We run handling sessions at the museum, and the education team wants a working replica of a sixteenth-century passive right-hand prosthesis, so people can find out what you could really do with one. No power: the wearer presses each finger and the thumb shut with the other hand, each stays where it was left, and one release frees all five. We'd build about 20 a year in our own workshop, for ourselves and for loans, so our technicians must be able to change worn parts with hand tools.

The test piece is our chest. The four fingertips together have to raise its 9.1 kg lid, and the thumb has to hold as much as one finger does. Fingers should hold at places through at least 75 degrees and the thumb through at least 45, in steps no coarser than 20 degrees. Nobody should need more than a 40 N pull to release it. Adult size please: no more than 250 mm long with the fingers open, 95 mm wide and 300 g. It should look like a hand, not a gripper. Our foam liner, an oval 55 by 45 mm, goes 40 mm into the open wrist end; the straps are our job. It's used and stored indoors, 10 to 30 °C.

Try to keep material, bought parts and outside work under €80 a hand. In house we have filament and resin printers, a laser cutter, a small CNC mill, a lathe, a woodshop and the usual benches. Outside, we can call on a foundry, a moulder, sheet-metal and plating shops and the fastener catalogues.

# The design

**What the lid asks of each finger**

The lid weighs 9.1 × 9.81 = 89 N, or 22.3 N on each of four fingertips. The middle finger's pad is 70 mm from its knuckle, so that knuckle must hold 22.3 × 70 = 1.56 N m. The thumb's pad is 47 mm out, which makes 1.0 N m. Every load path starts from these two figures.

**Teeth instead of friction**

A friction joint would hold at any angle. At the 9.9 mm hub radius that the hand's depth allows, and a friction of 0.3, it needs 1560 / (9.9 × 0.3) = 525 N of clamping on every finger, all the time. A ratchet needs only a light spring, and 20-degree steps are allowed.

Each finger gets seven locking places 14.5° apart, which span 87°. The thumb has four places 18° apart, which span 54°. The finger teeth are set out from the pads, so that all four pads lock in one row and share the lid.

One bar across all four hubs would be the simplest pawl, but clicking one finger shut would lift it off the other three. So each finger has its own pawl.

**Where 208 N goes**

The pawl's thrust passes 7.5 mm from the knuckle axis: 1560 / 7.5 = 208 N. The locking face is square to that thrust, so no load works the pawl out. The pawl is a straight strut in compression, 7 mm wide, with a 13 mm nose that spreads the load over the tooth.

Four such thrusts would add up to about 830 N on the knuckle tube. Carried only by ears 71 mm apart, a 6 mm aluminium tube with a 4 mm bore would see 830 × 71 / 8 / 17 = 430 MPa and yield. With 3.8 mm dividers between the hubs each span is 14.9 mm, and the stress falls to about 23 MPa.

The pawls turn on a common 3 mm stainless rod, at 208 × 7.6 / 8 / 2.65 = 75 MPa. A printed pin would break there. Rod and dividers belong to the same back plate, joined by ribs, so the thrust closes inside one piece.

A finger that has fallen fully open lies past its first tooth. Its root then rests in a saddle, in a rib inside the back plate, because the plate's edge is only 2 mm thick.

**Two shells round the mechanism**

A one-piece shell would be stiffer, but nobody could reach the pawls. The hand splits into a palm shell and a back plate that swings on the knuckle tube. The plate's flanges lap up to 15.8 mm into the palm shell and shut on two ledges. The lid's moment presses them there, so the two screwed pegs at the wrist only keep the plate shut. The mechanism stops 55 mm above the rim, which leaves the liner its room.

**One trigger, and what it can free**

A bell crank turns in the back plate. Its rod comes out through a slot in the palm, and the 58 mm edge of its plate lies under all four pawl tails. At 8.4° of pull the edge moves 18.5 × sin 8.4° = 2.7 mm and the noses lift about 2 mm, against teeth 1.35 mm deep.

Under load the noses slide out against friction. At 0.3 that is 62 N per nose, 47 N per tail and 4 × 47 × 18.5 / 43 = 81 N at the finger. So 40 N frees about 4 kg, the springs' share included. Meeting 40 N with the whole lid would take a rod twice as far from its pivot, sticking out over 50 mm from the palm. Halving the plate's arm instead would lift the noses only 1 mm, less than a tooth. Before visitors use the hand, the trigger must therefore pivot closer to the pawl tails, with a shorter plate arm and a wider swing, so that the same lift takes no more than 40 N with the whole lid on the fingers and the thumb loaded too; until then, a heavier load is set down first.

**The thumb's own lock**

The thumb turns on a short 6 mm tube inside a hump on the palm. Its larger hub, 14.6 mm in radius, brings the thrust down to 1034 / 11 = 94 N. Its pawl sits too far toward the palm for the trigger plate to reach, so a small seesaw lever, pushed by the same plate, lifts it. The nose rises 2.7 mm for a tooth 1.5 mm deep.

**Springs that stay bent for years**

Two forked springs press the four finger pawls home, and one leaf spring the thumb's. They are PETG, which bears more strain and heat than PLA. The trigger returns through them. Nothing springs the digits open: with the trigger pulled, fingers fall open when the hand hangs, and the thumb is pushed open by the hand that pulls the trigger.

**Making twenty a year for €80**

Even a simple €5,000 mould would put €250 on each of the first twenty hands. Milled aluminium at the same volume weighs 2.2 times as much as solid PLA, over 500 g against the 300 g allowed. So shells, digits and levers are printed in PLA, which also allows curved fingers with sunk nails.

- Digits print on their sides, so that bending and tooth loads lie within the layers. Bores are reamed.
- Both shells print standing on the wrist rim. Lying down, the plate would take the pawl thrust along its layers, but its curved outside would sit on supports. To make up for it, the lugs between the pawls are 11.1 mm wide, and all lugs stand 4.4 mm from the rod's axis.
- Tubes and the two long pins are sawn from stock and turned. Short pins, screws, set screws and brass inserts are catalogue parts.

There are no cables or hoses.

**Putting it together, and opening it again**

The thumb goes in from inside and its tube is pressed through. The seesaw lever and its pin drop into an open cradle, and a screwed post covers the pin. Leaf spring, thumb pawl and pin follow. The back plate is filled separately with inserts, trigger, pawls and forked springs. The shells close, the fingers slide in from the palm side, the knuckle tube is pressed through and the pegs are screwed in.

For service, the pegs come out and, with the fingers open, the plate swings 90°. The long pins then slip out, and each spring has one screw. The knuckle tube is driven out to change a finger. An M4 screw draws the thumb's tube.

**Check against the brief**

- Lid of 9.1 kg: missed by my estimate; to be tested, in steps, once mended. The weakest place is the back plate's lugs, pulled across their layers. I estimate 29 MPa at the hole edges, where such a print holds about 25, and 19 as a mean over one bead. There is no reserve: the lid must lie on all four fingers, and one finger alone should carry no more than about 4 kg. On the middle two alone the lid would crack the middle divider. Before visitors use the hand, metal plates between and beside the hubs, clear of the forked springs' screws, must tie the pawl rod to the knuckle tube, with plates and rod sized for the lid on any two fingers; they add a little weight and milling. The model doesn't have these changes yet: it lacks the metal plates, and still has the 3 mm pawl rod and the trigger that needs too hard a pull. Since a hand that gives way or is released drops the lid, the chest gets a bought ratchet stay before the first test lift. It can hold the whole lid, lets it rise freely but not fall, and is unlatched by staff to close it.
- Thumb holding 22 N: to be tested. Loaded beyond that, it may need easing before it releases.
- Locking range and steps: met, 87° and 54°, in steps of 14.5° and 18°.
- Release within 40 N: missed with the full lid, about 86 N with the lever as drawn, the springs' 5 N included. Up to about 4 kg on the fingers, with the thumb unloaded, 40 N should do, to be tested; an empty hand should need about 5 N. Against locked pawls the bare rod, pulled at its tip, should break near 65 N, also to be tested, so the full lid must not be freed by force.
- Size: met, under 230 mm long with the fingers open and 84 mm wide over the pegs.
- Mass: estimated at 210 g, or about 260 g if the shells print solid, both without the metal plates; to be weighed with them.
- Liner: met, with 61 by 54 mm free at 40 mm depth.
- 10 to 30 °C: met as to softening, which starts at about 55 °C in PLA. PLA softens in a hot car, so loans travel in the shade. How much force the bent PETG springs lose over months at 30 °C isn't shown, and must be measured before the first loan.
- Hand-tool service: met by the layout; how often the knurled tubes can be pressed back into their printed seats is to be tested.
- Looks: curved, tapered digits with nails serve this.
- €80: not costed. Printing without tools, stock tube and catalogue hardware serve it, but filament, stock and bought parts, with the metal plates, must be priced before the first batch is made.

design.py (build123d, millimetres) builds the pieces and their assembly, and ends with product, the parts list, where each made piece names the folder of its shop programs. Its other words: bodies: what moves as one, the first standing still; joins: how the copies of a body hold; joints: a tree, each at 0 in the pose drawn; after: joints that move first; holds_by: the pair that keeps a setting, or hand, or load; flexible: thin and springy; stops: copies that meet at the end of a range; followers: pushed along until they touch; springs: their two ends; order: each copy with the way it comes from, and how far; show: about six seconds of the product at work; bends: pressed aside as the other moves; yearly: how many are made in a year; spec: the ratings, loads, sizes and flows of such a product; tools: tool points with their payload. Part 1 of 2:

FILE: design.py
import functools
from itertools import accumulate
from math import atan, atan2, cos, degrees, radians, sin, sqrt, tan

from build123d import *

# The pieces are drawn with the hand standing on its cuff: x runs from little finger to index, the palm looks toward -y,
# and the knuckle tube lies at y = 0. STANCE then turns the whole hand so that its palm looks toward +x.

# Shells
LENGTH, CREASE_Z, SEAM_Y, HALF_WIDTH = 161, 117.5, 7.8, 40
WALL, LAP_GAP, LEAD_IN, SMALL_LEAD_IN, EDGE_R = 2.2, 0.2, 0.4, 0.3, 0.5
# z, half width, depth to the palm, palm corner across and deep, depth to the back, back corner across and deep
SKIN = [
    (0, 39, 38, 33, 32, 32, 33, 28),
    (18.5, 38, 37.1, 31, 29.2, 28.5, 31.2, 23.5),
    (37, 37, 36, 28.8, 26.4, 25, 29.2, 19),
    (55.5, 36.1, 34.6, 26.4, 23.5, 21.6, 27, 14.6),
    (74, 35.6, 32.6, 23.5, 20.5, 18.6, 24, 10.4),
    (85, 36, 30.2, 20.2, 18, 17.2, 19.8, 8.4),
    (96, 37.1, 26.4, 15.3, 14, 16.1, 14.4, 6.7),
    (107, 38.5, 21.9, 9.7, 9.2, 15.1, 8.8, 5),
    (CREASE_Z, HALF_WIDTH, 17.3, 4, 4, 14.2, 3.4, 3.4),
    (LENGTH, HALF_WIDTH, 16.4, 3.5, 3.5, 12.3, 3, 3),
]
# z, and the walls there: the palm shell's side and crown, the back plate's side and crown
WALLS = [(0, 3, 3, 3, 3), (74, 3, 3, 3, 3), (96, WALL, 3, 3, 3), (CREASE_Z, WALL, 3, 3, 3), (LENGTH, WALL, 2.8, 2, 2)]
OUTSIDE, MID_WALL, INSIDE = 0, 0.5, 1  # shares of a wall
BOSS_X0, BOSS_X1, BOSS_Z0, BOSS_Y = 2, 35, 76, -33
BOSS_CROWN_Z, BOSS_CROWN_R, BOSS_HEEL_R, BOSS_FLANK_R, BOSS_BLEND_R = 98, 28, 8, (6, 7), 3.5
WINDOW_W, WINDOW_Z0, WINDOW_Z1 = 18, 84.5, 122
NOTCH_W, NOTCH_DROP, PRONG_RISE, PRONG_R = 15.6, 6.6, 2.5, 0.8
SLOT_W, SLOT_Z0, SLOT_Z1 = 5, 71.3, 83.2
RAMP_Y0, RAMP_Y1, RAMP_DROP, RAMP_W = -31, -23.5, 6, 9  # a funnel inside the slot leads the trigger rod in as the back plate shuts
BEVEL_Y, BEVEL_SLOPE = -29.7, 25  # the slot's upper end is bevelled inside, so that the rod's web runs on into the wall
CUFF_HOLE_D, CUFF_HOLE_MOUTH_D, CUFF_HOLE_Z = 1.5, 2.1, (10, 18.5)
DIMPLE_X, DIMPLE_Z, DIMPLE_D, DIMPLE_DEPTH = -18.5, 134.5, 2, 0.5
EAR_Y, EAR_R = -12.5, 13
LAP_Y, LAP_Z, CUFF_LAP_Y = -8, 55, -3  # the back plate's flanges reach so far into the palm shell, and carry the fingers' moment
LEDGE_T, LEDGE_GAP = 2.5, 0.1  # the flanges shut on two ledges, and a load on the fingers presses them there
POST_X, POST_Z, POST_D, POST_Y = 24, 58, 5.5, 8

# Tubes, pins, screws and pegs
TUBE_D, TUBE_BORE, TUBE_PRESS_D, TUBE_SLIP_D, TUBE_RUN_D = 6, 4, 5.98, 6.1, 6.3
TUBE_CHAMFER, TUBE_LEAD_L, KNURL_L, THUMB_KNURL_L = 0.3, 0.8, 2.4, 4  # the last end to go in is knurled and bites into the palm shell
KNUCKLE_Z, KNUCKLE_TUBE_L, THUMB_TUBE_L, THUMB_TUBE_X, THUMB_MOUTH_X = 150, 2 * HALF_WIDTH, 33.5, 2.3, 35.3
THUMB_TUBE_BORE, SPIGOT_D, SPIGOT_HOLE_D, SHOULDER_CHAMFER = 3, 4.55, 4.6, 0.2  # the thumb's tube stops with a shoulder on the inner cheek
PULLER_D, PULLER_PITCH, PULLER_L, PULLER_CORE_D, PULLER_CORE_L = 4, 0.7, 8, 3.3, 11  # its mouth is tapped M4, and a screw draws it out
PIN_D, PIN_SEAT_D, PIN_PRINTED_D = 3, 3.1, 3.3  # every small pivot is a solid steel pin; the last size is for seats that no drill reaches
PAWL_ROD_L, LEVER_PIN_L, PAWL_PIN_L, POST_PIN_L, PIN_END_PLAY = 75, 65, 22, 16, 0.3  # all go in dry, by hand; the shut shells keep the first three in, the post the last
SCREW_D, SCREW_L, SCREW_TIP_D, SCREW_TIP_L, SCREW_HEAD = 2.2, 9.5, 0.4, 1.76, ((2.1, 0), (2.1, 1.06), (1.4, 1.83))  # pan-head screw for plastics; radius, height
SCREW_PILOT_D, SCREW_CLEAR_D, SCREW_SPARE, RECESS_W, RECESS_L = 1.75, 2.4, 0.6, 0.5, 2
PEG_Y, PEG_Z, PEG_HEAD_D, PEG_HEAD_H, PEG_HEAD_R, PEG_FOOT_R = 3.8, 3.5, 5.8, 3, 1, 0.4
STUD_D, STUD_L, STUD_GRIP, STUD_HOLE_D = 3, 10, 2.2, 3.1  # a peg is a printed head, glued on an M3 set screw that carries the shear
STUD_TIP_D, STUD_TIP_L, STUD_KEY, STUD_SOCKET_L = 2.3, 0.36, 1.5, 3.9
INSERT_D, INSERT_L, INSERT_DEPTH, PAD_H, PAD_W, PAD_RUN = 4, 4, 3, 1.6, 9, 4  # it screws into a brass insert, in a low pad of the back plate's flange
SIDE_PLAY = 0.25

# Fingers: x of the hub, the three lengths, clicks from the first locking place as it stands
PITCH = 18.7
FINGERS = {
    "index": (1.5 * PITCH, (32.5, 24, 24.5), 1),
    "middle": (0.5 * PITCH, (36, 24, 23), 2),
    "ring": (-0.5 * PITCH, (33.5, 24, 23), 3),
    "little": (-1.5 * PITCH, (28, 24, 23), 5),
}
FINGER_BENDS, FINGER_BEND_R, FINGER_RADII, FINGER_SET_BACK = (21, 44), (16, 9), (7.1, 7, 6.5, 5.9), 1
FINGER_TIP_L, FINGER_TIP_RISE, FINGER_OPEN, FINGER_SHUT = 5, 0.4, -9, 91.5
HUB_W, HUB_SIDE_R, HUB_R, BAND_R, BAND_W = 14.4, 6.5, 8.4, 9.7, 4.4
LOCKS, TOOTH_PITCH, TOOTH_AT, FIRST_LOCK = 7, 14.5, -47, 14  # the pads of all four fingers lock in one row, first at this angle from upright
TOOTH_R, TOOTH_W, TOOTH_DEPTH, TOOTH_ROOT_R = 9.9, 13, 1.35, 0.45  # inside the hand the band widens under blunt teeth, as a load seldom lies evenly on all four fingers
DIVIDER_R, HUB_ROOM = 7.2, 0.4
# A finger that has fallen open lies past its first tooth, so a saddle in a rib inside the back plate, below its thin edge, takes the load
STOP_Y, STOP_Z, STOP_LIP, STOP_RUN, SADDLE_R, SADDLE_GAP = 6.8, 159, 1, 6, 7.3, 0.1
NAIL_W, NAIL_L, NAIL_DEPTH = 7.4, 12, 1
TIP = ((0, 1), (0.3, 0.98), (0.55, 0.91), (0.75, 0.78), (0.9, 0.58), (0.97, 0.38), (1, 0.15))  # share of the tip's length, share of its radius

# Thumb
THUMB_X, THUMB_Y, THUMB_Z, THUMB_ANGLE = 17, -15.3, 99, 76
THUMB_LENGTHS, THUMB_BEND, THUMB_BEND_R, THUMB_RADII = (32, 24), -38, 13, (8.5, 7.5, 6.8)
THUMB_TIP_L, THUMB_TIP_RISE, THUMB_OPEN, THUMB_SHUT = 7, 0.8, 106, 34
THUMB_HUB_W, THUMB_SIDE_R, THUMB_HUB_R, THUMB_BAND_R = 19, 9, 12.7, 14.6
THUMB_TEETH, THUMB_TOOTH_PITCH, THUMB_TOOTH_GAP, THUMB_TOOTH_AT, THUMB_TOOTH_DEPTH, THUMB_CLICKS = 7, 18, 10, 48, 1.5, 3
CHEEK_R, CHEEK_T = 6, 3.3
RIB_Y, RIB_RUN = -11.4, 8

PAWL_Y, PAWL_Z, PAWL_W, PAWL_BACK, PAWL_BELLY, PAWL_BELLY_L, PAWL_CHEST, PAWL_CHEST_L = 5, 124.5, 7, 4, 4.4, 5, 2.4, 6
NOSE_W, NOSE_L, NOSE_FLAT, NOSE_GAP, SEAT_GAP = 13, 2, 2.2, 0.04, 0.02
RELIEF_Y, RELIEF_Z0, RELIEF_Z1 = 11.5, 136, 145  # room in the back plate for the lifted noses
TAIL_L, TAIL_T, HEEL_R, HEEL_GAP = 27.5, 3, 1.2, 0.15
LUG_T, LUG_R, LUG_PLAY, GUSSET_SLOPE = 3, 3.1, 0.3, 55
PAWL_LUG_R = PAWL_BELLY  # the pawls' thrust pulls on their lugs across the layers, so these stand as deep as the pawls
SPINE_Y, SPINE_FOOT_Y = -6.8, -8.6  # the middle web stands so deep at the divider and at its foot, where it keeps the thumb pawl's pin in
FORK_W, FORK_SLIT, FORK_ARM_W, FORK_T, FORK_L, FOOT_W = 13.6, 1.4, 2.6, 1.9, 34.5, 3.4
FORK_ROOT_W, FORK_ROOT_L, FORK_ROOT_T, FORK_RAMP_L, FORK_BLEND_R = 8, 8, 4, 3.5, 6
FORK_Z, FORK_LEAN, FORK_GAP = 134.5, 15, 0.3  # each fork is screwed to a slanted seat, and passes so far over the pawls
FORK_PRELOAD, FORK_ROCK = 1.7, 1.4  # its screw bends a fork's feet by the preload; it is drawn flat, rocked by this angle, so half of that lies in the tails
BLOCK_WALL, POCKET_PLAY = 1.8, 0.2

# Main lever
LEVER_Y, LEVER_Z, LEVER_SLACK, LEVER_PULL = 5.7, 80.5, -0.3, 8.4
ROD_Z, ROD_W, ROD_T, ROD_EDGE_R, ROD_TIP_R, ROD_L = 79.9, 4.4, 5, 1.2, 1.1, 48.7
PLATE_W, PLATE_L, PLATE_EDGE, PLATE_NECK, PLATE_HOLLOW_R = 58, 18.5, 6, 4.2, 110
PLATE_T, PLATE_TIP_T, PLATE_TAPER_L = 3.1, 2, 7
# A deep rib across the plate and a web along the rod keep the stroke under load, and a wide hub keeps the plate square
PLATE_RIB_H, PLATE_RIB_L, LEVER_HUB_W = 7, 15.3, 18
WEB_L, WEB_TOE_L, WEB_SLOPE, WEB_KNEE, WEB_BLEND_R, WEB_EDGE_R = 35.5, 3.5, 22, (-26.5, 12), 8, 3

# Thumb release
THUMB_PAWL_Y, THUMB_PAWL_Z, THUMB_PAWL_W, THUMB_NOSE_T, THUMB_NOSE_FLAT, THUMB_HEEL_Y = -7.8, 129.5, 6, 2.2, 2.8, -10.3
THUMB_PAD_Y, THUMB_PAD_Z, THUMB_PAD_H, THUMB_LUG_R, THUMB_LUG_T = -8.8, 117.4, 0.6, 3.7, 4
ROCKER_X, ROCKER_Y, ROCKER_Z, ROCKER_TILT = -1, -11, 108.3, 30
ROCKER_T, ROCKER_W, ROCKER_EYE_R, ROCKER_CURL_L, ROCKER_GAP = 5, 4.4, 5, 27.5, 0.05
ROCKER_BELLY, ROCKER_BACK = 4, 10  # a web fills the lever's bend, so far before and behind its pin
CURL_R, CURL_T, CURL_FROM, CURL_SWEEP = 3.8, 2.6, 45, 200
CRADLE_W, CRADLE_GRIP, CRADLE_WALL, CRADLE_PLAY = 9, 2.6, 1.2, 0.4  # the lever's pin lies in an open cradle, into which both its loads press it
POST_OFFSET, POST_PROFILE = 4, ((5, 0), (5, 1.6), (2.8, 3.2), (2.8, 4))  # the post is screwed down beside the pin, and its flange covers it; radius, height
LEAF_Z, LEAF_W, LEAF_T, LEAF_X0, LEAF_X1 = 133.5, 6, 1.9, -31, 33.5
LEAF_ROOT_L, LEAF_ROOT_Y, LEAF_BLOCK_Y, LEAF_TIP_GAP = 7, -12.7, -5.6, 0.05
LEAF_PRELOAD = 0.9  # the unbent bow is drawn so far into the pawl's heel; the play of the pawl's pin gives a quarter of it back


def polar(r, angle):
    return Vector(r * cos(radians(angle)), r * sin(radians(angle)))


def between(rows, at):
    """The row of a table at a value of its first column."""
    a, b = next((a, b) for a, b in zip(rows, rows[1:]) if at <= b[0] or b is rows[-1])
    return [u + (v - u) * (at - a[0]) / (b[0] - a[0]) for u, v in zip(a, b)]


def locking_face(r, at, gap, depth, pivot):
    """The gap between two tooth tips: its bottom, where a pawl's nose sits, the slope that lays the locking face square to the thrust toward the pawl's pivot, and the way of the ramp."""
    ramp, tip = sorted((polar(r, at - gap / 2), polar(r, at + gap / 2)), key=lambda v: v.X)
    slope = degrees(atan((tip.X - depth / 2 - pivot[0]) / (pivot[1] - tip.Y)))
    bottom = tip - polar(depth, slope)
    return bottom, slope, (ramp - bottom).normalized()


def palm_inside(z):
    """The y of the palm's inner face."""
    return between(WALLS, z)[2] - between(SKIN, z)[2]


FINGER_X = [row[0] for row in FINGERS.values()]
FINGER_NOSE, FINGER_SLOPE, FINGER_RAMP = locking_face(TOOTH_R, TOOTH_AT, TOOTH_PITCH, TOOTH_DEPTH, (PAWL_Y, PAWL_Z - KNUCKLE_Z))
THUMB_NOSE, THUMB_SLOPE, THUMB_RAMP = locking_face(THUMB_BAND_R, THUMB_TOOTH_AT, THUMB_TOOTH_GAP, THUMB_TOOTH_DEPTH, (THUMB_PAWL_Y - THUMB_Y, THUMB_PAWL_Z - THUMB_Z))
PAWL_FACE_Y, THUMB_PAWL_FACE_Y = FINGER_NOSE.X + SEAT_GAP, THUMB_Y + THUMB_NOSE.X + SEAT_GAP
NOSE_Z = KNUCKLE_Z + FINGER_NOSE.Y - NOSE_GAP
NECK_Z = NOSE_Z - NOSE_L - (NOSE_W - PAWL_W) / 2
DIVIDER_T, CHEEK_X, PLATE_Y = PITCH - HUB_W - 2 * SIDE_PLAY, THUMB_X - THUMB_HUB_W / 2 - SIDE_PLAY, PAWL_Y + PAWL_BACK + HEEL_GAP
FORK_Y = PAWL_Y - (FORK_T + FORK_GAP + PAWL_BELLY) / cos(radians(FORK_LEAN)) - (FORK_Z - PAWL_Z) * tan(radians(FORK_LEAN))
FORK_PLACES = [Location((x, FORK_Y, FORK_Z), (FORK_LEAN, 0, 0)) for x in (PITCH, -PITCH)]
FOOT = (FORK_PLACES[0] * Location((0, FORK_T, -FORK_L))).position
FORK_PILOT_L = SCREW_L - FORK_ROOT_T + SCREW_SPARE
LEAF_SCREW_X, LEAF_MID_Z = LEAF_X0 + LEAF_ROOT_L / 2, LEAF_Z + LEAF_W / 2
LEAF_SCREW_PLACE = Location((LEAF_SCREW_X, LEAF_BLOCK_Y, LEAF_MID_Z), (-90, 0, 0))
PAWL_PIN_X = DIVIDER_T / 2 + PIN_END_PLAY
ROCKER_PLACE = Location((ROCKER_X, ROCKER_Y, ROCKER_Z), (0, -ROCKER_TILT, 0))
ROCKER_AXIS = Vector(-sin(radians(ROCKER_TILT)), 0, cos(radians(ROCKER_TILT)))
ROCKER_FACE = ROCKER_T / 2 + CRADLE_PLAY
POST_PIN_FROM, POST_R, POST_H = -ROCKER_FACE - CRADLE_GRIP, POST_PROFILE[0][0], POST_PROFILE[-1][1]
CRADLE_TOP = PIN_PRINTED_D / 2
POST_PLACE = ROCKER_PLACE * Location((-POST_OFFSET, CRADLE_TOP, ROCKER_FACE + POST_R), (-90, 0, 0))
POST_PILOT_L = SCREW_L - POST_H + SCREW_SPARE
PEG_X = between(SKIN, PEG_Z - PEG_HEAD_D / 2 + PEG_FOOT_R)[1]
BACK_HALF = HALF_WIDTH - WALL - LAP_GAP
EAR_Z, EAR_X = KNUCKLE_Z - DIVIDER_R, max(FINGER_X) + HUB_W / 2 + SIDE_PLAY
LAP_EDGE = [(CUFF_LAP_Y, 0), (LAP_Y, LAP_Z), (LAP_Y, CREASE_Z)]


def u_section(z, half, crown_y, across, deep, open_y):
    """A U of two sides, two elliptical corners and a crown, closed by a line at open_y."""
    side_y = crown_y - deep if crown_y > open_y else crown_y + deep
    crown_x, quarter = half - across, [1, sqrt(0.5), 1]
    with BuildSketch(Plane.XY.offset(z)) as section:
        with BuildLine():
            Polyline((-half, side_y), (-half, open_y), (half, open_y), (half, side_y))
            Bezier((half, side_y), (half, crown_y), (crown_x, crown_y), weights=quarter)
            Line((crown_x, crown_y), (-crown_x, crown_y))
            Bezier((-crown_x, crown_y), (-half, crown_y), (-half, side_y), weights=quarter)
        make_face()
    return section.sketch


def hand_loft(sections):
    """Flows from the cuff to the crease, and runs straight on to the knuckles."""
    with BuildPart() as body:
        loft(sections[:-1])
        loft(sections[-2:], ruled=True)
    return body.part


@functools.cache
def palm_body(share):
    sections = []
    for z, half, palm, across, deep, *_ in SKIN:
        side, crown = [share * wall for wall in between(WALLS, z)[1:3]]
        sections.append(u_section(z, half - side, crown - palm, across - side, deep - crown, SEAM_Y + side))
    return hand_loft(sections)


@functools.cache
def back_body(share):
    sections = []
    for z, half, _, _, _, back, across, deep in SKIN:
        _, lap, _, *walls = between(WALLS, z)
        side, crown = [share * wall for wall in walls]
        sections.append(u_section(z, half - lap - LAP_GAP - side, back - crown, across - side, deep - crown, EAR_Y - WALL - side))
    return hand_loft(sections)


@functools.cache
def boss_body(inset):
    """The hump over the thumb's hub: square toward the wrist, arched toward the fingers."""
    front, root, r = BOSS_Y + inset, BOSS_Y + BOSS_CROWN_R, BOSS_CROWN_R - inset
    with BuildPart() as boss:
        with BuildSketch(Plane.YZ.offset(BOSS_X0 + inset)) as profile:
            with BuildLine():
                Polyline((root, BOSS_CROWN_Z + r), (root, BOSS_Z0 + inset), (front, BOSS_Z0 + inset), (front, BOSS_CROWN_Z))
                RadiusArc((front, BOSS_CROWN_Z), (root, BOSS_CROWN_Z + r), r)
            make_face()
            fillet(profile.vertices().sort_by_distance((front, BOSS_Z0))[0], BOSS_HEEL_R - inset)
        extrude(amount=BOSS_X1 - BOSS_X0 - 2 * inset)
        for flank, edge_r in zip((0, -1), BOSS_FLANK_R):
            fillet([e for e in boss.edges().group_by(Axis.X)[flank] if e.center().Y < root - 1], edge_r - inset)
    return boss.part


def lug(x0, thick, y, z, r, root_y, gusset=0):
    """A round-ended lug about (y, z) that reaches to root_y, with a gusset of that slope toward the cuff."""
    way = 1 if root_y > y else -1
    toe = Vector(y - way * r * sin(radians(gusset)), z - r * cos(radians(gusset)))
    with BuildPart() as one:
        with BuildSketch(Plane.YZ.offset(x0)):
            with BuildLine():
                Polyline((y, z + r), (root_y, z + r), (root_y, toe.Y - abs(root_y - toe.X) * tan(radians(gusset))), toe)
                ThreePointArc(toe, (y - way * r, z), (y, z + r))
            make_face()
        extrude(amount=thick, dir=(1, 0, 0))
        chamfer(one.edges().filter_by(GeomType.CIRCLE), SMALL_LEAD_IN)
    return one.part


def fork_lugs(x, width, y, z, root_y, gusset=0):
    """The two lugs that carry a pin on either side of a pawl or lever."""
    inner = width / 2 + LUG_PLAY
    return [lug(x0, LUG_T, y, z, LUG_R, root_y, gusset) for x0 in (x + inner, x - inner - LUG_T)]


def turned_bore(y, z, wall):
    """A hole along x whose wall runs through these x and radii."""
    with BuildPart() as hole:
        with BuildSketch(Plane((0, y, z))):
            Polygon((wall[-1][0], 0), *wall[::-1], (wall[0][0], 0), align=None)
        revolve(axis=Axis((0, y, z), (1, 0, 0)))
    return hole.part


def bore_x(y, z, d, x0, x1, lead=0):
    """A hole along x, with a lead-in at both mouths."""
    r = d / 2
    return turned_bore(y, z, [(x0, r + lead), (x0 + lead, r), (x1 - lead, r), (x1, r + lead)] if lead else [(x0, r), (x1, r)])


def pin_bore(x, width, y, z, d):
    """The seats in a pair of lugs."""
    reach = width / 2 + LUG_PLAY + LUG_T
    return bore_x(y, z, d, x - reach, x + reach, SMALL_LEAD_IN)


def back_half(z):
    """Half the back plate's width over its flanges."""
    return between(SKIN, z)[1] - between(WALLS, z)[1] - LAP_GAP


@functools.cache
def openings():
    """Finger notches, thumb window and trigger slot."""
    with BuildPart() as cuts:
        with BuildSketch(Plane.XZ.offset(-EAR_Y)) as outline:
            with Locations(*[(x, KNUCKLE_Z - NOTCH_DROP + NOTCH_W) for x in FINGER_X]):
                SlotOverall(2 * NOTCH_W, NOTCH_W, rotation=90)
            with Locations((0, KNUCKLE_Z + PRONG_RISE)):
                Rectangle(3 * PITCH, NOTCH_W, align=(Align.CENTER, Align.MIN))
            fillet([v for v in outline.vertices() if abs(v.Y - KNUCKLE_Z - PRONG_RISE) < 0.01], PRONG_R)
            with Locations((THUMB_X, (WINDOW_Z0 + WINDOW_Z1) / 2)):
                SlotOverall(WINDOW_Z1 - WINDOW_Z0, WINDOW_W, rotation=90)
            with Locations((0, (SLOT_Z0 + SLOT_Z1) / 2)):
                SlotOverall(SLOT_Z1 - SLOT_Z0, SLOT_W, rotation=90)
        extrude(amount=HALF_WIDTH)
    return cuts.part


def ledges():
    """Two strips inside the palm's side walls, under the edges of the back plate's flanges."""
    with BuildPart() as strips:
        with BuildSketch(Plane.YZ):
            Polygon(*[(y - LEDGE_GAP, z) for y, z in LAP_EDGE], *[(y - LEDGE_GAP - LEDGE_T, z) for y, z in LAP_EDGE[::-1]], align=None)
        extrude(amount=HALF_WIDTH, both=True)
        add(palm_body(MID_WALL), mode=Mode.INTERSECT)
        add(back_body(INSIDE), mode=Mode.SUBTRACT)
    return strips.part


def outer_cheek():
    """The block between the thumb's hub and the side wall, drawn through the wall."""
    with BuildPart() as block:
        with Locations((2 * THUMB_X - CHEEK_X, THUMB_Y + CHEEK_R, THUMB_Z)):
            Box(HALF_WIDTH, -BOSS_Y, 2 * CHEEK_R, align=(Align.MIN, Align.MAX, Align.CENTER))
        chamfer(block.faces().sort_by(Axis.X)[0].edges().sort_by(Axis.Y)[-1], LEAD_IN)
    return block.part


def pointed_seat(y, z, x0, x1):
    """A seat for a pin along x whose roof is pointed: it prints without support, and a thrust toward the knuckles centres the pin in it."""
    r = PIN_PRINTED_D / 2
    with BuildPart() as seat:
        with BuildSketch(Plane.YZ.offset(x0)):
            with Locations((y, z)):
                Circle(r)
                Rectangle(r, r, rotation=45, align=(Align.MIN, Align.MIN))
        extrude(amount=x1 - x0)
        with Locations(Location((x0, y, z), (0, 90, 0))):
            Cone(r + SMALL_LEAD_IN, r - SMALL_LEAD_IN, 2 * SMALL_LEAD_IN, align=(Align.CENTER, Align.CENTER, Align.MIN))
    return seat.part


def cradle():
    """Two lugs on either side of the thumb lever, drawn through the palm; a groove for its pin lies open toward the back, and the longer lug carries the post."""
    start, end = POST_PIN_FROM - PIN_END_PLAY, POST_PIN_FROM + POST_PIN_L + PIN_END_PLAY
    half, wide, r = CRADLE_W / 2, -POST_OFFSET - POST_R, PIN_PRINTED_D / 2
    with BuildPart() as lugs:
        with BuildSketch(Plane.XZ.offset(-CRADLE_TOP)):
            # The shorter lug runs level into the thumb's cheek, above the tube
            foot = Vector(-1, start - CRADLE_WALL)
            Polygon((-half, foot.Y), foot, foot + polar(half, -ROCKER_TILT), (half, foot.Y), (half, -ROCKER_FACE), (-half, -ROCKER_FACE), align=None)
            Polygon((wide, ROCKER_FACE), (half, ROCKER_FACE), (half, end + CRADLE_WALL), (wide, end + CRADLE_WALL), align=None)
        extrude(amount=2 * CRADLE_W)
        chamfer(lugs.edges().group_by(Axis.Y)[-1].filter_by(Axis.X).filter_by_position(Axis.Z, -ROCKER_FACE - 0.01, ROCKER_FACE + 0.01), SMALL_LEAD_IN)
        with BuildSketch(Plane.XY.offset(start)):
            with Locations((0, -PIN_D / 2)):
                SlotOverall(3 * r + PIN_D, 2 * r, rotation=90, align=(Align.MIN, Align.CENTER))
            with Locations((0, CRADLE_TOP - SMALL_LEAD_IN)):
                Trapezoid(2 * (r + SMALL_LEAD_IN), SMALL_LEAD_IN, 45, rotation=180, align=(Align.CENTER, Align.MAX))
        extrude(amount=end - start, mode=Mode.SUBTRACT)
    return ROCKER_PLACE * lugs.part


@functools.cache
def make_palm_shell():
    with BuildPart() as shell:
        add(palm_body(OUTSIDE))
        add(boss_body(0))
        fillet(new_edges(palm_body(OUTSIDE), boss_body(0), combined=shell.part), BOSS_BLEND_R)
        skin = shell.part
        add(openings(), mode=Mode.SUBTRACT)
        fillet([e for e in new_edges(skin, openings(), combined=shell.part) if e.center().Y < palm_inside(e.center().Z) - 1], EDGE_R)
        add(palm_body(INSIDE), mode=Mode.SUBTRACT)
        add(boss_body(WALL), mode=Mode.SUBTRACT)
        # Funnel for the trigger rod
        root_y, lip = palm_inside(SLOT_Z0 - RAMP_DROP) - 1, SLOT_Z0 - RAMP_DROP - 1
        with BuildSketch(Plane.YZ):
            Polygon((root_y, SLOT_Z0 + SLOT_W / 2), (root_y, lip - RAMP_Y1 + root_y), (RAMP_Y1, lip), (RAMP_Y1, lip + SLOT_W / 2), align=None)
        extrude(amount=RAMP_W / 2, both=True)
        with Locations(Location((0, RAMP_Y0, SLOT_Z0 + SLOT_W / 2), (-90, 0, 0))):
            Cone(SLOT_W / 2 - POCKET_PLAY, SLOT_W / 2 + RAMP_DROP, RAMP_Y1 - RAMP_Y0, align=(Align.CENTER, Align.CENTER, Align.MIN), mode=Mode.SUBTRACT)
        add(openings(), mode=Mode.SUBTRACT)
        with BuildSketch(Plane.YZ):
            top = Vector(BEVEL_Y, SLOT_Z1 + POCKET_PLAY)
            Polygon((BEVEL_Y, ROD_Z), (RAMP_Y1, ROD_Z), top + polar(RAMP_Y1 - BEVEL_Y, BEVEL_SLOPE), top, align=None)
        extrude(amount=SLOT_W / 2 + POCKET_PLAY, both=True, mode=Mode.SUBTRACT)
        # The two countersunk cuff holes, and the dimple in the palm
        with Locations(*[Location((0, -between(SKIN, z)[2], z), (90, 0, 0)) for z in CUFF_HOLE_Z]):
            CounterSinkHole(CUFF_HOLE_D / 2, CUFF_HOLE_MOUTH_D / 2, 2 * WALL, 90)
        dimple_r = (DIMPLE_D ** 2 / 4 + DIMPLE_DEPTH ** 2) / (2 * DIMPLE_DEPTH)
        with Locations((DIMPLE_X, DIMPLE_DEPTH - dimple_r - between(SKIN, DIMPLE_Z)[2], DIMPLE_Z)):
            Sphere(dimple_r, mode=Mode.SUBTRACT)
        add(ledges())
        # Cheeks for the thumb's tube; the outer one is solid up to the side wall
        add(lug(CHEEK_X - CHEEK_T, CHEEK_T, THUMB_Y, THUMB_Z, CHEEK_R, BOSS_Y) & boss_body(WALL / 2))
        add(outer_cheek() & (boss_body(WALL / 2) + palm_body(MID_WALL / 2)))
        # Lugs for the thumb pawl, on a rib across the palm that takes the pawl's thrust to the side wall; the outer lug is blind
        root_y, pin_end = palm_inside(THUMB_PAWL_Z) - 1, PAWL_PIN_X + PAWL_PIN_L + PIN_END_PLAY
        inner, outer = THUMB_X - THUMB_PAWL_W / 2 - LUG_PLAY, THUMB_X + THUMB_PAWL_W / 2 + LUG_PLAY
        add([lug(x0, x1 - x0, THUMB_PAWL_Y, THUMB_PAWL_Z, THUMB_LUG_R, root_y) for x0, x1 in ((inner - THUMB_LUG_T, inner), (outer, pin_end + BLOCK_WALL))])
        with BuildSketch(Plane.YZ.offset(BOSS_X0 - RIB_RUN)):
            low, high = THUMB_PAWL_Z - THUMB_LUG_R, THUMB_PAWL_Z + THUMB_LUG_R
            Polygon((root_y, WINDOW_Z1 + 1), (RIB_Y, low), (RIB_Y, high), (root_y, high), align=None)
        extrude(amount=HALF_WIDTH - WALL / 2 - BOSS_X0 + RIB_RUN)
        add([pointed_seat(THUMB_PAWL_Y, THUMB_PAWL_Z, x0, x1) for x0, x1 in ((inner - THUMB_LUG_T, inner), (outer, pin_end))], mode=Mode.SUBTRACT)
        # Cradle for the thumb lever's pin, and the pilot hole of the post's screw
        add(cradle() & palm_body(MID_WALL))
        with Locations(POST_PLACE):
            Cylinder(SCREW_PILOT_D / 2, POST_PILOT_L, align=(Align.CENTER, Align.CENTER, Align.MAX), mode=Mode.SUBTRACT)
        # Block for the leaf spring, whose root bears on the pocket's palm side
        root_y, foot = palm_inside(LEAF_Z) - 1, LEAF_Z - BLOCK_WALL
        with BuildSketch(Plane.YZ.offset(LEAF_X0 + LEAF_ROOT_L)):
            Polygon((root_y, foot - LEAF_BLOCK_Y + root_y), (LEAF_BLOCK_Y, foot), (LEAF_BLOCK_Y, LEAF_Z + LEAF_W), (root_y, LEAF_Z + LEAF_W), align=None)
        extrude(amount=LEAF_ROOT_L + POCKET_PLAY + BLOCK_WALL, dir=(-1, 0, 0))
        with Locations((LEAF_X0 - POCKET_PLAY, LEAF_ROOT_Y - LEAF_T / 2, LEAF_Z)):
            Box(LEAF_ROOT_L + 1, LEAF_T + 2 * POCKET_PLAY, LEAF_W + 1, align=Align.MIN, mode=Mode.SUBTRACT)
        with Locations(LEAF_SCREW_PLACE):
            Cylinder(SCREW_PILOT_D / 2, SCREW_L + SCREW_SPARE, align=(Align.CENTER, Align.CENTER, Align.MAX), mode=Mode.SUBTRACT)
        # Seats of tubes and pegs
        add(bore_x(0, KNUCKLE_Z, TUBE_PRESS_D, -HALF_WIDTH, HALF_WIDTH, LEAD_IN), mode=Mode.SUBTRACT)
        r = TUBE_PRESS_D / 2
        add(turned_bore(THUMB_Y, THUMB_Z, [(THUMB_X, r), (THUMB_MOUTH_X - LEAD_IN, r), (THUMB_MOUTH_X, r + LEAD_IN), (HALF_WIDTH, r + LEAD_IN)]), mode=Mode.SUBTRACT)
        r = SPIGOT_HOLE_D / 2
        add(turned_bore(THUMB_Y, THUMB_Z, [(THUMB_TUBE_X, r), (CHEEK_X - SMALL_LEAD_IN, r), (CHEEK_X, r + SMALL_LEAD_IN)]), mode=Mode.SUBTRACT)
        reach = between(SKIN, PEG_Z)[1] + LEAD_IN
        add(bore_x(PEG_Y, PEG_Z, STUD_HOLE_D, -reach, reach, SMALL_LEAD_IN + LEAD_IN), mode=Mode.SUBTRACT)
    return shell.part


def hub_room(x):
    """What a finger's hub and teeth sweep, with room to spare."""
    half, crest, r = HUB_W / 2 + SIDE_PLAY, TOOTH_W / 2 + LUG_PLAY, TOOTH_R + HUB_ROOM
    side_r = r - half + crest
    return turned_bore(0, KNUCKLE_Z, [(x - half, side_r), (x - crest, r), (x + crest, r), (x + half, side_r)])


def open_stop(root):
    """The rib that ends the fingers' opening: its underside slopes clear of the teeth, each root lies in a saddle, and a gusset ties it to each divider."""
    lip, top = STOP_Z - STOP_LIP, KNUCKLE_Z + DIVIDER_R
    saddle = Location((0, FINGER_SET_BACK + FINGER_RADII[0] + SADDLE_GAP - SADDLE_R, 0))
    with BuildPart() as rib:
        with BuildSketch(Plane.YZ):
            Polygon((STOP_Y, STOP_Z), (STOP_Y, lip), (root, lip - root + STOP_Y), (root, STOP_Z), align=None)
        extrude(amount=HALF_WIDTH, both=True)
        with Locations(*[Location((x, 0, KNUCKLE_Z), (FINGER_OPEN, 0, 0)) * saddle for x in FINGER_X]):
            Cylinder(SADDLE_R, 4 * TOOTH_R, mode=Mode.SUBTRACT)
        with BuildSketch(*[Plane.YZ.offset(k * PITCH) for k in (-1, 0, 1)]):
            Polygon((STOP_Y - STOP_RUN, top), (root, top), (root, STOP_Z), (STOP_Y, STOP_Z), align=None)
        extrude(amount=DIVIDER_T / 2, both=True)
    return rib.part


def back_fittings():
    """All that stands on the inside of the back plate, drawn through its wall."""
    root, bar = SKIN[3][5], PITCH - PAWL_W - 2 * LUG_PLAY
    with BuildPart() as fittings:
        # The lugs between and beside the pawls run on as ribs, which lead the pawls' thrust back to the dividers and ears
        for x in [k * PITCH for k in range(-2, 3)]:
            add(lug(x - bar / 2, bar, PAWL_Y, PAWL_Z, PAWL_LUG_R, root, GUSSET_SLOPE))
            with Locations((x, PAWL_Y - PAWL_LUG_R + SMALL_LEAD_IN, PAWL_Z)):
                Box(bar, root, KNUCKLE_Z - PAWL_Z, align=(Align.CENTER, Align.MIN, Align.MIN))
        # Blocks for the forked springs
        with BuildSketch(*[Plane.YZ.offset(x) for x in (-PITCH, PITCH)]):
            Polygon((FORK_Y + 2, NOSE_Z - NOSE_L), (FORK_Y + 2, FORK_Z), (PAWL_Y, FORK_Z - FORK_ROOT_L), (PAWL_Y, NOSE_Z - NOSE_L), align=None)
        extrude(amount=bar / 2, both=True)
        add([hub_room(x) for x in FINGER_X], mode=Mode.SUBTRACT)
        with BuildSketch(Plane.XZ):
            neck, half = PAWL_W / 2 + LUG_PLAY, NOSE_W / 2 + 2 * LUG_PLAY
            low = NECK_Z - 2 * HUB_ROOM
            with Locations(*[(x, 0) for x in FINGER_X]):
                Polygon((neck, low), (half, low + half - neck), (half, LENGTH), (-half, LENGTH), (-half, low + half - neck), (-neck, low), align=None)
        extrude(amount=root, both=True, mode=Mode.SUBTRACT)
        # Dividers between the hubs, with webs that run out into the blocks and the middle rib
        add([lug(k * PITCH - DIVIDER_T / 2, DIVIDER_T, 0, KNUCKLE_Z, DIVIDER_R, root) for k in (-1, 0, 1)])
        shoulder = polar(DIVIDER_R - SMALL_LEAD_IN, 215) + Vector(0, KNUCKLE_Z)
        with BuildSketch(*[Plane.YZ.offset(x) for x in (-PITCH, PITCH)]):
            low = FORK_Z + FORK_ROOT_L / 2
            Polygon(shoulder, (FORK_Y + 2, low), (PAWL_Y, low), (PAWL_Y, shoulder.Y), align=None)
        with BuildSketch(Plane.YZ):
            low, shoulder = THUMB_PAWL_Z - PIN_D, Vector(SPINE_Y, KNUCKLE_Z - 1)
            Polygon(shoulder, (SPINE_FOOT_Y, low), (root, low - root + SPINE_FOOT_Y), (root, shoulder.Y), align=None)
        extrude(amount=DIVIDER_T / 2, both=True)
        add(open_stop(root))
        # The main lever's clevis
        add(fork_lugs(0, LEVER_HUB_W, LEVER_Y, LEVER_Z, root, 45))
        with BuildSketch(Plane.YZ):
            top = LEVER_Z - LUG_R - 2
            Polygon((PLATE_Y, top), (PLATE_Y, top - 2), (root, top - 2 - root + PLATE_Y), (root, top), align=None)
        extrude(amount=LEVER_HUB_W / 2 + LUG_PLAY, both=True)
        # Two short posts
        with Locations(*[Location((x, POST_Y, POST_Z), (-90, 0, 0)) for x in (-POST_X, POST_X)]):
            Cylinder(POST_D / 2, root, align=(Align.CENTER, Align.CENTER, Align.MIN))
        # Pads for the pegs' inserts, which run out smoothly into the flanges
        flange = back_half(PEG_Z) - WALLS[0][3]
        for side in (1, -1):
            for x, run in ((flange - PAD_H, 0), (flange + PAD_H, 2 * PAD_RUN)):
                with BuildSketch(Plane.YZ.offset(side * x)):
                    with Locations((PEG_Y + run / 4, 0)):
                        Rectangle(PAD_W + run, PAD_W + run, align=(Align.CENTER, Align.MIN))
            loft()
    return fittings.part


@functools.cache
def make_back_plate():
    with BuildPart() as plate:
        add(back_body(OUTSIDE))
        add(back_body(INSIDE), mode=Mode.SUBTRACT)
        # The flanges lap inside the palm shell, and widen into two ears round the knuckle tube
        with BuildSketch(Plane.YZ):
            Polygon(*LAP_EDGE, (LAP_Y, EAR_Z + EAR_Y - LAP_Y), (EAR_Y, EAR_Z), (EAR_Y, LENGTH), (2 * EAR_Y, LENGTH), (2 * EAR_Y, 0), align=None)
        extrude(amount=HALF_WIDTH, both=True, mode=Mode.SUBTRACT)
        # The ears are rounded about the tube, so that the plate swings open
        with BuildSketch(Plane.YZ.shift_origin((0, 0, KNUCKLE_Z))):
            Rectangle(2 * EAR_R, 2 * EAR_R, align=(Align.MAX, Align.MIN))
            Circle(EAR_R, mode=Mode.SUBTRACT)
        extrude(amount=HALF_WIDTH, both=True, mode=Mode.SUBTRACT)
        with BuildSketch(Plane.XZ.offset(-SEAM_Y)):
            Polygon((EAR_X, LENGTH), (-EAR_X, LENGTH), (-EAR_X, EAR_Z - 1), (1 - EAR_X, EAR_Z - 4), (EAR_X - 1, EAR_Z - 4), (EAR_X, EAR_Z - 1), align=None)
        extrude(amount=SEAM_Y - 2 * EAR_Y, dir=(0, -1, 0), mode=Mode.SUBTRACT)
        add([hub_room(x) for x in (FINGER_X[0], FINGER_X[-1])], mode=Mode.SUBTRACT)
        with Locations(*[(x, PAWL_Y, RELIEF_Z0) for x in FINGER_X]):
            Box(NOSE_W + 1, RELIEF_Y - PAWL_Y, RELIEF_Z1 - RELIEF_Z0, align=(Align.CENTER, Align.MIN, Align.MIN), mode=Mode.SUBTRACT)
        add(back_fittings() & back_body(MID_WALL / 2))
        # Seats and pilot holes for the forked springs; the seat's walls keep the fork straight
        with Locations(*[place * Location((0, FORK_ROOT_T, 0), (90, 0, 0)) for place in FORK_PLACES]):
            Box(FORK_ROOT_W + 2 * POCKET_PLAY, FORK_ROOT_L + FORK_RAMP_L, 2 * FORK_ROOT_T, align=(Align.CENTER, Align.CENTER, Align.MIN), mode=Mode.SUBTRACT)
            Cylinder(SCREW_PILOT_D / 2, FORK_PILOT_L, align=(Align.CENTER, Align.CENTER, Align.MAX), mode=Mode.SUBTRACT)
        # Seats of tube, pins and pegs; the pins' seats run through both flanges, where the palm shell covers them
        add(bore_x(0, KNUCKLE_Z, TUBE_SLIP_D, -BACK_HALF, BACK_HALF, LEAD_IN), mode=Mode.SUBTRACT)
        add(bore_x(PAWL_Y, PAWL_Z, PIN_SEAT_D, -BACK_HALF, BACK_HALF, SMALL_LEAD_IN), mode=Mode.SUBTRACT)
        gap = PAWL_W / 2 + LUG_PLAY
        add([bore_x(PAWL_Y, PAWL_Z, PIN_SEAT_D, a + gap, b - gap, SMALL_LEAD_IN) for a, b in zip(FINGER_X[1:], FINGER_X)], mode=Mode.SUBTRACT)
        reach = back_half(LEVER_Z) + LEAD_IN
        add(bore_x(LEVER_Y, LEVER_Z, PIN_SEAT_D, -reach, reach, SMALL_LEAD_IN + LEAD_IN), mode=Mode.SUBTRACT)
        add(pin_bore(0, LEVER_HUB_W, LEVER_Y, LEVER_Z, PIN_SEAT_D), mode=Mode.SUBTRACT)
        add(bore_x(PEG_Y, PEG_Z, INSERT_D, -HALF_WIDTH, HALF_WIDTH), mode=Mode.SUBTRACT)
    return plate.part


def hub(width, side_r, r, band_r):
    """A barrel with a band round its middle; the band's flanks slope so that they print without support."""
    half, band, foot = width / 2, BAND_W / 2, BAND_W / 2 + band_r - r
    with BuildPart() as barrel:
        with BuildSketch():
            with BuildLine():
                Polyline((-half, side_r), (-half, 0), (half, 0), (half, side_r))
                TangentArc((foot, r), (half, side_r), tangent=(1, -0.05))
                Polyline((foot, r), (band, band_r), (-band, band_r), (-foot, r))
                TangentArc((-foot, r), (-half, side_r), tangent=(-1, -0.05))
            make_face()
        revolve(axis=Axis.X)
    return barrel.part


def tooth_sector(start, arc):
    """The wide part of a finger's band, from that angle on; its flanks slope so that they print without support."""
    crest, half = TOOTH_W / 2, HUB_W / 2
    shoulder = TOOTH_R - half + crest
    with BuildPart() as sector:
        with BuildSketch(Plane.XY.rotated((start, 0, 0))):
            Polygon((half, TUBE_D), (half, shoulder), (crest, TOOTH_R), (-crest, TOOTH_R), (-half, shoulder), (-half, TUBE_D), align=None)
        revolve(axis=Axis.X, revolution_arc=arc)
    return sector.part


def hub_bore(width):
    return bore_x(0, 0, TUBE_RUN_D, -width / 2, width / 2, LEAD_IN)


def tooth_gaps(corner, slope, ramp, turns, width):
    """Gaps with rounded roots in a hub's band: one face locks against the nose, the other lifts it."""
    size, away = BAND_W, 1 if corner.Y > 0 else -1
    outline = [corner, corner + polar(size, slope), corner + polar(size, slope) + ramp * size, corner + ramp * size]
    with BuildSketch() as gap:
        Polygon(*outline[::away], align=None)
        fillet(gap.vertices().sort_by_distance(corner)[0], TOOTH_ROOT_R)
    with BuildPart() as gaps:
        with BuildSketch(Plane.YZ):
            with Locations(*[Rotation(0, 0, turn) for turn in turns]):
                add(gap.sketch)
        extrude(amount=width / 2, both=True)
    return gaps.part


def centre_line(lengths, bends, bend_radii, set_back):
    """Straight lengths from the hub outward, joined by bends toward the palm."""
    corners = [Vector(set_back, 0)]
    for length, heading in zip(lengths, accumulate((90, *bends))):
        corners.append(corners[-1] + polar(length, heading))
    points, edges = [corners[0]], []
    for before, corner, after, bend, r in zip(corners, corners[1:], corners[2:], bends, bend_radii):
        setback = r * tan(radians(abs(bend)) / 2)
        way = (corner - before).normalized()
        start, end = corner - way * setback, corner + (after - corner).normalized() * setback
        edges += [Edge.make_line(points[-1], start), Edge.make_tangent_arc(start, way, end)]
        points.append(end)
    return Plane.YZ * Wire([*edges, Edge.make_line(points[-1], corners[-1])])


def digit(lengths, bends, bend_radii, radii, set_back, tip_l, tip_rise):
    """A rigid digit whose blunt tip rises toward a sunk nail on the outside of its curve."""
    line = centre_line(lengths, bends, bend_radii, set_back)
    taper = list(zip([s / sum(lengths) for s in (0, *accumulate(lengths))], radii))
    shaft = 1 - tip_l / line.length
    count, tip_r = round(line.length / 2), between(taper, shaft)[1]
    tip = Plane(line @ shaft, x_dir=(1 if bends[0] > 0 else -1, 0, 0), z_dir=line % 1)
    with BuildPart() as body:
        for s in [shaft * k / count for k in range(count)]:
            with BuildSketch(Plane(line @ s, x_dir=tip.x_dir, z_dir=line % s)):
                Circle(between(taper, s)[1])
        for along, share in TIP:
            with BuildSketch(tip.offset(along * tip_l)):
                with Locations((0, tip_rise * tip_r * (1 - share))):
                    Circle(tip_r * share)
        loft()
        with BuildSketch(Plane(tip.from_local_coords((0, tip_r - NAIL_DEPTH, tip_l)), x_dir=tip.z_dir, z_dir=tip.y_dir)):
            SlotOverall(2 * NAIL_L, NAIL_W)
        extrude(amount=tip_r, mode=Mode.SUBTRACT)
    return body.part


def finger_line(name):
    return centre_line(FINGERS[name][1], FINGER_BENDS, FINGER_BEND_R, FINGER_SET_BACK)


def lock_angle(name, clicks):
    """The angle of a finger's root at a locking place; its teeth are set out from its pad."""
    line = finger_line(name)
    at = line @ (1 - FINGER_TIP_L / line.length)
    return FIRST_LOCK + clicks * TOOTH_PITCH - round(degrees(atan2(-at.Y, at.Z)), 1)

def finger(name):
    turns = [-lock_angle(name, k) for k in range(LOCKS)]
    with BuildPart() as part:
        add(hub(HUB_W, HUB_SIDE_R, HUB_R, BAND_R))
        add(tooth_sector(TOOTH_AT + turns[-1] - TOOTH_PITCH, (LOCKS + 1.5) * TOOTH_PITCH))
        add(tooth_gaps(FINGER_NOSE, FINGER_SLOPE, FINGER_RAMP, turns, PITCH), mode=Mode.SUBTRACT)
        add(digit(FINGERS[name][1], FINGER_BENDS, FINGER_BEND_R, FINGER_RADII, FINGER_SET_BACK, FINGER_TIP_L, FINGER_TIP_RISE))
        add(hub_bore(HUB_W), mode=Mode.SUBTRACT)
    return part.part


def make_index_finger():
    return finger("index")


def make_middle_finger():
    return finger("middle")


def make_ring_finger():
    return finger("ring")


def make_little_finger():
    return finger("little")


def make_thumb():
    with BuildPart() as thumb:
        add(hub(THUMB_HUB_W, THUMB_SIDE_R, THUMB_HUB_R, THUMB_BAND_R))
        add(tooth_gaps(THUMB_NOSE, THUMB_SLOPE, THUMB_RAMP, [(k - THUMB_CLICKS) * THUMB_TOOTH_PITCH - THUMB_ANGLE for k in range(THUMB_TEETH)], THUMB_HUB_W), mode=Mode.SUBTRACT)
        add(digit(THUMB_LENGTHS, (THUMB_BEND,), (THUMB_BEND_R,), THUMB_RADII, 0, THUMB_TIP_L, THUMB_TIP_RISE))
        add(hub_bore(THUMB_HUB_W), mode=Mode.SUBTRACT)
    return thumb.part


def make_finger_pawl():
    """A strut with a flat back and a widened nose, about its pin; the fork's foot bears on a boss of its tail, and the lever plate lifts the tail's end."""
    face, top = PAWL_FACE_Y - PAWL_Y, NOSE_Z - PAWL_Z
    crest = top + (PAWL_BACK - face) * tan(radians(FINGER_SLOPE))
    with BuildPart() as pawl:
        with BuildSketch(Plane.YZ) as outline:
            Polygon((face, top), Vector(face, top) + FINGER_RAMP * NOSE_FLAT, (-PAWL_CHEST, top - PAWL_CHEST_L), (-PAWL_BELLY, PAWL_BELLY_L), (-PAWL_BELLY, 0),
                    (PAWL_BACK - TAIL_T, -TAIL_L), (PAWL_BACK, -TAIL_L), (PAWL_BACK, crest), align=None)
            fillet(outline.vertices().sort_by_distance((face, top))[0], TOOTH_ROOT_R)
            with Locations((FOOT.Y - FORK_PRELOAD - PAWL_Y, FOOT.Z - PAWL_Z)):
                SlotOverall(3 * HEEL_R, 2 * HEEL_R, align=(Align.MIN, Align.CENTER))
        extrude(amount=NOSE_W / 2, both=True)
        with BuildSketch(Plane.XZ):
            half, neck = NOSE_W / 2, NECK_Z - PAWL_Z
            Polygon((PAWL_W / 2, -TAIL_L), (half, -TAIL_L), (half, top - NOSE_L), (PAWL_W / 2, neck), align=None)
            mirror(about=Plane.YZ)
        extrude(amount=2 * PAWL_BELLY, both=True, mode=Mode.SUBTRACT)
        add(bore_x(0, 0, PIN_SEAT_D, -PAWL_W / 2, PAWL_W / 2, SMALL_LEAD_IN), mode=Mode.SUBTRACT)
    return pawl.part


def make_forked_spring():
    """Two tapered arms with outward feet, about the screw in its thick root, where the slit ends too; its palm face is on y = 0, and it is drawn as printed, unbent."""
    root, tang, half = FORK_ROOT_L / 2, FORK_ROOT_W / 2, FORK_W / 2
    shoulder, ankle = -root - FORK_RAMP_L, FOOT_W / 2 - FORK_L
    with BuildPart() as spring:
        with BuildSketch(Plane.XZ) as outline:
            toe, arm = (PITCH + PAWL_W) / 2, FORK_SLIT / 2 + FORK_ARM_W
            Polygon((0, root), (0, ankle - FOOT_W), (toe, ankle - FOOT_W), (toe, ankle), (arm, ankle), (half, shoulder), (tang, -root), (tang, root), align=None)
            mirror(about=Plane.YZ)
            fillet([v for v in outline.vertices() if abs(v.X) > 1], FORK_T / 2)
            with Locations((0, -FORK_L)):
                SlotOverall(2 * (FORK_L + shoulder) + FORK_RAMP_L, FORK_SLIT, rotation=90, mode=Mode.SUBTRACT)
            Circle(SCREW_CLEAR_D / 2, mode=Mode.SUBTRACT)
        extrude(amount=FORK_ROOT_T, dir=(0, 1, 0))
        with BuildSketch(Plane.YZ) as thinning:
            Polygon((FORK_ROOT_T, -root), (FORK_T, shoulder), (FORK_T, -FORK_L - FOOT_W), (FORK_ROOT_T, -FORK_L - FOOT_W), align=None)
            fillet(thinning.vertices().sort_by_distance((FORK_T, shoulder))[0], FORK_BLEND_R)
        extrude(amount=PITCH, both=True, mode=Mode.SUBTRACT)
    return spring.part


def make_main_lever():
    """A bell crank about its pin: the trigger rod with its web, and the ribbed plate whose edge reaches under all four tails."""
    face, half, neck = PLATE_Y - LEVER_Y, PLATE_W / 2, LEVER_HUB_W / 2
    rib, back, low, high = face - PLATE_RIB_H, face + PLATE_T, ROD_Z - ROD_T / 2 - LEVER_Z, ROD_Z + ROD_T / 2 - LEVER_Z
    with BuildPart() as lever:
        # The web starts inside the slot, and rises steeply behind the palm
        with BuildSketch(Plane.YZ) as side:
            toe = Vector(-WEB_L, high)
            foot = toe + Vector(1, tan(radians(WEB_SLOPE))) * WEB_TOE_L
            Polygon((-ROD_L, high), (-ROD_L, low), (rib, low), (rib, PLATE_RIB_L), WEB_KNEE, foot, toe, align=None)
            for corner, r in ((toe, WEB_BLEND_R), (foot, WEB_EDGE_R), (WEB_KNEE, WEB_EDGE_R)):
                fillet(side.vertices().sort_by_distance(corner)[0], r)
        extrude(amount=ROD_W / 2, both=True)
        fillet([e for e in lever.edges() if abs(e.center().X) > 1 and 1 - ROD_L < e.center().Y < rib - 1], ROD_EDGE_R)
        fillet(lever.faces().sort_by(Axis.Y)[0].edges(), ROD_TIP_R)
        with BuildSketch(Plane.XZ.offset(-rib)):
            with BuildLine():
                Polyline((half, PLATE_L - PLATE_EDGE), (half, PLATE_L), (-half, PLATE_L), (-half, PLATE_L - PLATE_EDGE))
                RadiusArc((-half, PLATE_L - PLATE_EDGE), (-neck, PLATE_NECK), PLATE_HOLLOW_R)
                Line((-neck, PLATE_NECK), (neck, PLATE_NECK))
                RadiusArc((neck, PLATE_NECK), (half, PLATE_L - PLATE_EDGE), PLATE_HOLLOW_R)
            make_face()
        extrude(amount=back - rib, dir=(0, 1, 0))
        with Locations((0, face, PLATE_RIB_L)):
            Box(PLATE_W, PLATE_RIB_H, PLATE_L, align=(Align.CENTER, Align.MAX, Align.MIN), mode=Mode.SUBTRACT)
        # The wings thin toward their tips, where the back plate curves in
        with BuildSketch():
            Polygon((half, face + PLATE_TIP_T), (half, back), (half - PLATE_TAPER_L, back), align=None)
            mirror(about=Plane.YZ)
        extrude(amount=PLATE_L, mode=Mode.SUBTRACT)
        with BuildSketch(Plane.YZ):
            Polygon((rib, PLATE_NECK), (rib, low), (LUG_R, low), (back, PLATE_NECK), align=None)
        extrude(amount=neck, both=True)
        add(bore_x(0, 0, PIN_SEAT_D, -neck, neck, SMALL_LEAD_IN), mode=Mode.SUBTRACT)
    return lever.part


def make_thumb_pawl():
    """About its pin: the nose hangs down to the thumb's teeth, the thumb lever bears on the boss above it, and the heel on the leaf spring."""
    face, nose = THUMB_PAWL_FACE_Y - THUMB_PAWL_Y, THUMB_Z + THUMB_NOSE.Y + NOSE_GAP - THUMB_PAWL_Z
    heel, toe = Vector(THUMB_HEEL_Y + HEEL_R - THUMB_PAWL_Y, LEAF_MID_Z - THUMB_PAWL_Z), Vector(face, nose) + polar(THUMB_NOSE_T, THUMB_SLOPE)
    boss = Vector(THUMB_PAD_Y + HEEL_R - THUMB_PAWL_Y, THUMB_PAD_Z - THUMB_PAWL_Z)
    chest, chin = boss.X - HEEL_R + THUMB_PAD_H, Vector(face, nose) + THUMB_RAMP * THUMB_NOSE_FLAT
    with BuildPart() as pawl:
        with BuildSketch(Plane.YZ) as outline:
            Polygon(heel - polar(HEEL_R / 2, 0), (-LUG_R, 1), (-LUG_R, -2), (chest, nose / 3), (chest, chin.Y + chin.X - chest), chin, (face, nose), toe,
                    (toe.X, boss.Y), (LUG_R, 0.5), polar(LUG_R, 45), polar(LUG_R + 0.5, 80), heel + polar(HEEL_R / 2, 0), align=None)
            fillet(outline.vertices().sort_by_distance((face, nose))[0], TOOTH_ROOT_R)
            with Locations(heel, boss):
                Circle(HEEL_R)
        extrude(amount=THUMB_PAWL_W / 2, both=True)
        add(bore_x(0, 0, PIN_SEAT_D, -THUMB_PAWL_W / 2, THUMB_PAWL_W / 2, SMALL_LEAD_IN), mode=Mode.SUBTRACT)
    return pawl.part


def make_thumb_lever():
    """A deep seesaw about its pin: the lever plate pushes the curl toward the palm, and the other arm lifts the thumb pawl. Bending the warmed curl sets the release."""
    tip = Vector((THUMB_X - ROCKER_X) / cos(radians(ROCKER_TILT)), THUMB_PAD_Y - ROCKER_GAP - ROCKER_W / 2 - ROCKER_Y)
    curl, mid = Vector(-ROCKER_CURL_L, PLATE_Y - PLATE_RIB_H - ROCKER_GAP - CURL_R - ROCKER_Y), CURL_R - CURL_T / 2
    knee = tip.X - THUMB_PAWL_W
    with BuildPart() as lever:
        with BuildSketch():
            Polygon(curl + polar(CURL_R, CURL_FROM), curl + polar(CURL_R - CURL_T, CURL_FROM), curl + polar(CURL_R, -CURL_FROM), polar(ROCKER_EYE_R, 250), (0, -ROCKER_BELLY), (knee, -ROCKER_BELLY),
                    tip + polar(ROCKER_W / 2, 290), tip + polar(ROCKER_W / 2, 90), (knee, tip.Y + ROCKER_W / 2), (knee - ROCKER_W / 2, tip.Y + ROCKER_W), (0, ROCKER_BACK), align=None)
            Circle(ROCKER_EYE_R)
            with Locations(tip):
                Circle(ROCKER_W / 2)
            with BuildLine(mode=Mode.PRIVATE):
                arc = CenterArc(curl, mid, CURL_FROM, CURL_SWEEP)
            SlotArc(arc, CURL_T)
            Circle(PIN_SEAT_D / 2, mode=Mode.SUBTRACT)
        extrude(amount=ROCKER_T / 2, both=True)
        chamfer(lever.edges().filter_by(GeomType.CIRCLE).filter_by(lambda e: abs(e.radius - PIN_SEAT_D / 2) < 0.01), SMALL_LEAD_IN)
    return lever.part


def make_lever_post():
    """A flanged post on z = 0, with the hole of its screw."""
    r = SCREW_CLEAR_D / 2
    with BuildPart() as post:
        with BuildSketch(Plane.XZ):
            Polygon((r, 0), *POST_PROFILE, (r, POST_H), align=None)
        revolve(axis=Axis.Z)
    return post.part


def make_leaf_spring():
    """A bow, kept in its pocket at one end and sliding on the palm at the other; its crown presses the pawl's heel."""
    knee = LEAF_X0 + LEAF_ROOT_L
    with BuildPart() as spring:
        with BuildSketch():
            with BuildLine(mode=Mode.PRIVATE):
                bow = ThreePointArc((knee + LEAF_T, LEAF_ROOT_Y), (THUMB_X - THUMB_PAWL_W / 2, THUMB_HEEL_Y + LEAF_PRELOAD - LEAF_T / 2),
                                    (LEAF_X1, palm_inside(LEAF_Z + LEAF_W) + LEAF_TIP_GAP + LEAF_T / 2))
            SlotArc(bow, LEAF_T)
            with Locations((LEAF_X0, LEAF_ROOT_Y)):
                Rectangle(LEAF_ROOT_L + LEAF_T, LEAF_T, align=(Align.MIN, Align.CENTER))
        extrude(amount=LEAF_W)
        with Locations(Location((LEAF_SCREW_X, LEAF_ROOT_Y, LEAF_W / 2), (90, 0, 0))):
            Cylinder(SCREW_CLEAR_D / 2, 2 * LEAF_T, mode=Mode.SUBTRACT)
    return spring.part


def make_cuff_peg():
    """A peg's rounded head, on z = 0, with the seat of its stud."""
    with BuildPart() as peg:
        Cylinder(PEG_HEAD_D / 2, PEG_HEAD_H, align=(Align.CENTER, Align.CENTER, Align.MIN))
        fillet(peg.edges().sort_by(Axis.Z)[-1], PEG_HEAD_R)
        chamfer(peg.edges().sort_by(Axis.Z)[0], PEG_FOOT_R)
        Cylinder(STUD_HOLE_D / 2, STUD_GRIP, align=(Align.CENTER, Align.CENTER, Align.MIN), mode=Mode.SUBTRACT)
    return peg.part


def make_peg_stud():
    """Set screw, ISO 4026; the glue that fills its socket keys it to the head."""
    with BuildPart() as stud:
        with BuildSketch(Plane.XZ):
            Polygon((0, -STUD_L), (STUD_TIP_D / 2, -STUD_L), (STUD_D / 2, STUD_TIP_L - STUD_L), (STUD_D / 2, 0), (0, 0), align=None)
        revolve(axis=Axis.Z)
        with BuildSketch():
            RegularPolygon(STUD_KEY / 2, 6, major_radius=False)
        extrude(amount=-STUD_SOCKET_L, mode=Mode.SUBTRACT)
    return stud.part


def make_peg_insert():
    with BuildPart() as insert:
        with BuildSketch():
            Circle(INSERT_D / 2)
            Circle(STUD_D / 2, mode=Mode.SUBTRACT)
        extrude(amount=-INSERT_L)
    return insert.part


def tube_tip(name):
    """Radius and distance from the end, for the end of a tube that goes in first."""
    r, spigot, shoulder = TUBE_D / 2, SPIGOT_D / 2, CHEEK_X - THUMB_TUBE_X
    return {
        "knuckle": [(r - TUBE_CHAMFER, 0), (r, TUBE_LEAD_L)],
        "thumb": [(spigot - TUBE_CHAMFER, 0), (spigot, TUBE_LEAD_L), (spigot, shoulder), (r - SHOULDER_CHAMFER, shoulder), (r, shoulder + TUBE_LEAD_L)],
    }[name]


def tube(length, tip, bore):
    """The end at z = 0 goes in first; bore: radius and z, from the other end."""
    r = TUBE_D / 2
    with BuildPart() as pin:
        with BuildSketch(Plane.XZ):
            Polygon(*tip, (r, length - TUBE_CHAMFER), (r - TUBE_CHAMFER, length), *bore, align=None)
        revolve(axis=Axis.Z)
    return pin.part


def make_knuckle_tube():
    return tube(KNUCKLE_TUBE_L, tube_tip("knuckle"), [(TUBE_BORE / 2, KNUCKLE_TUBE_L), (TUBE_BORE / 2, 0)])
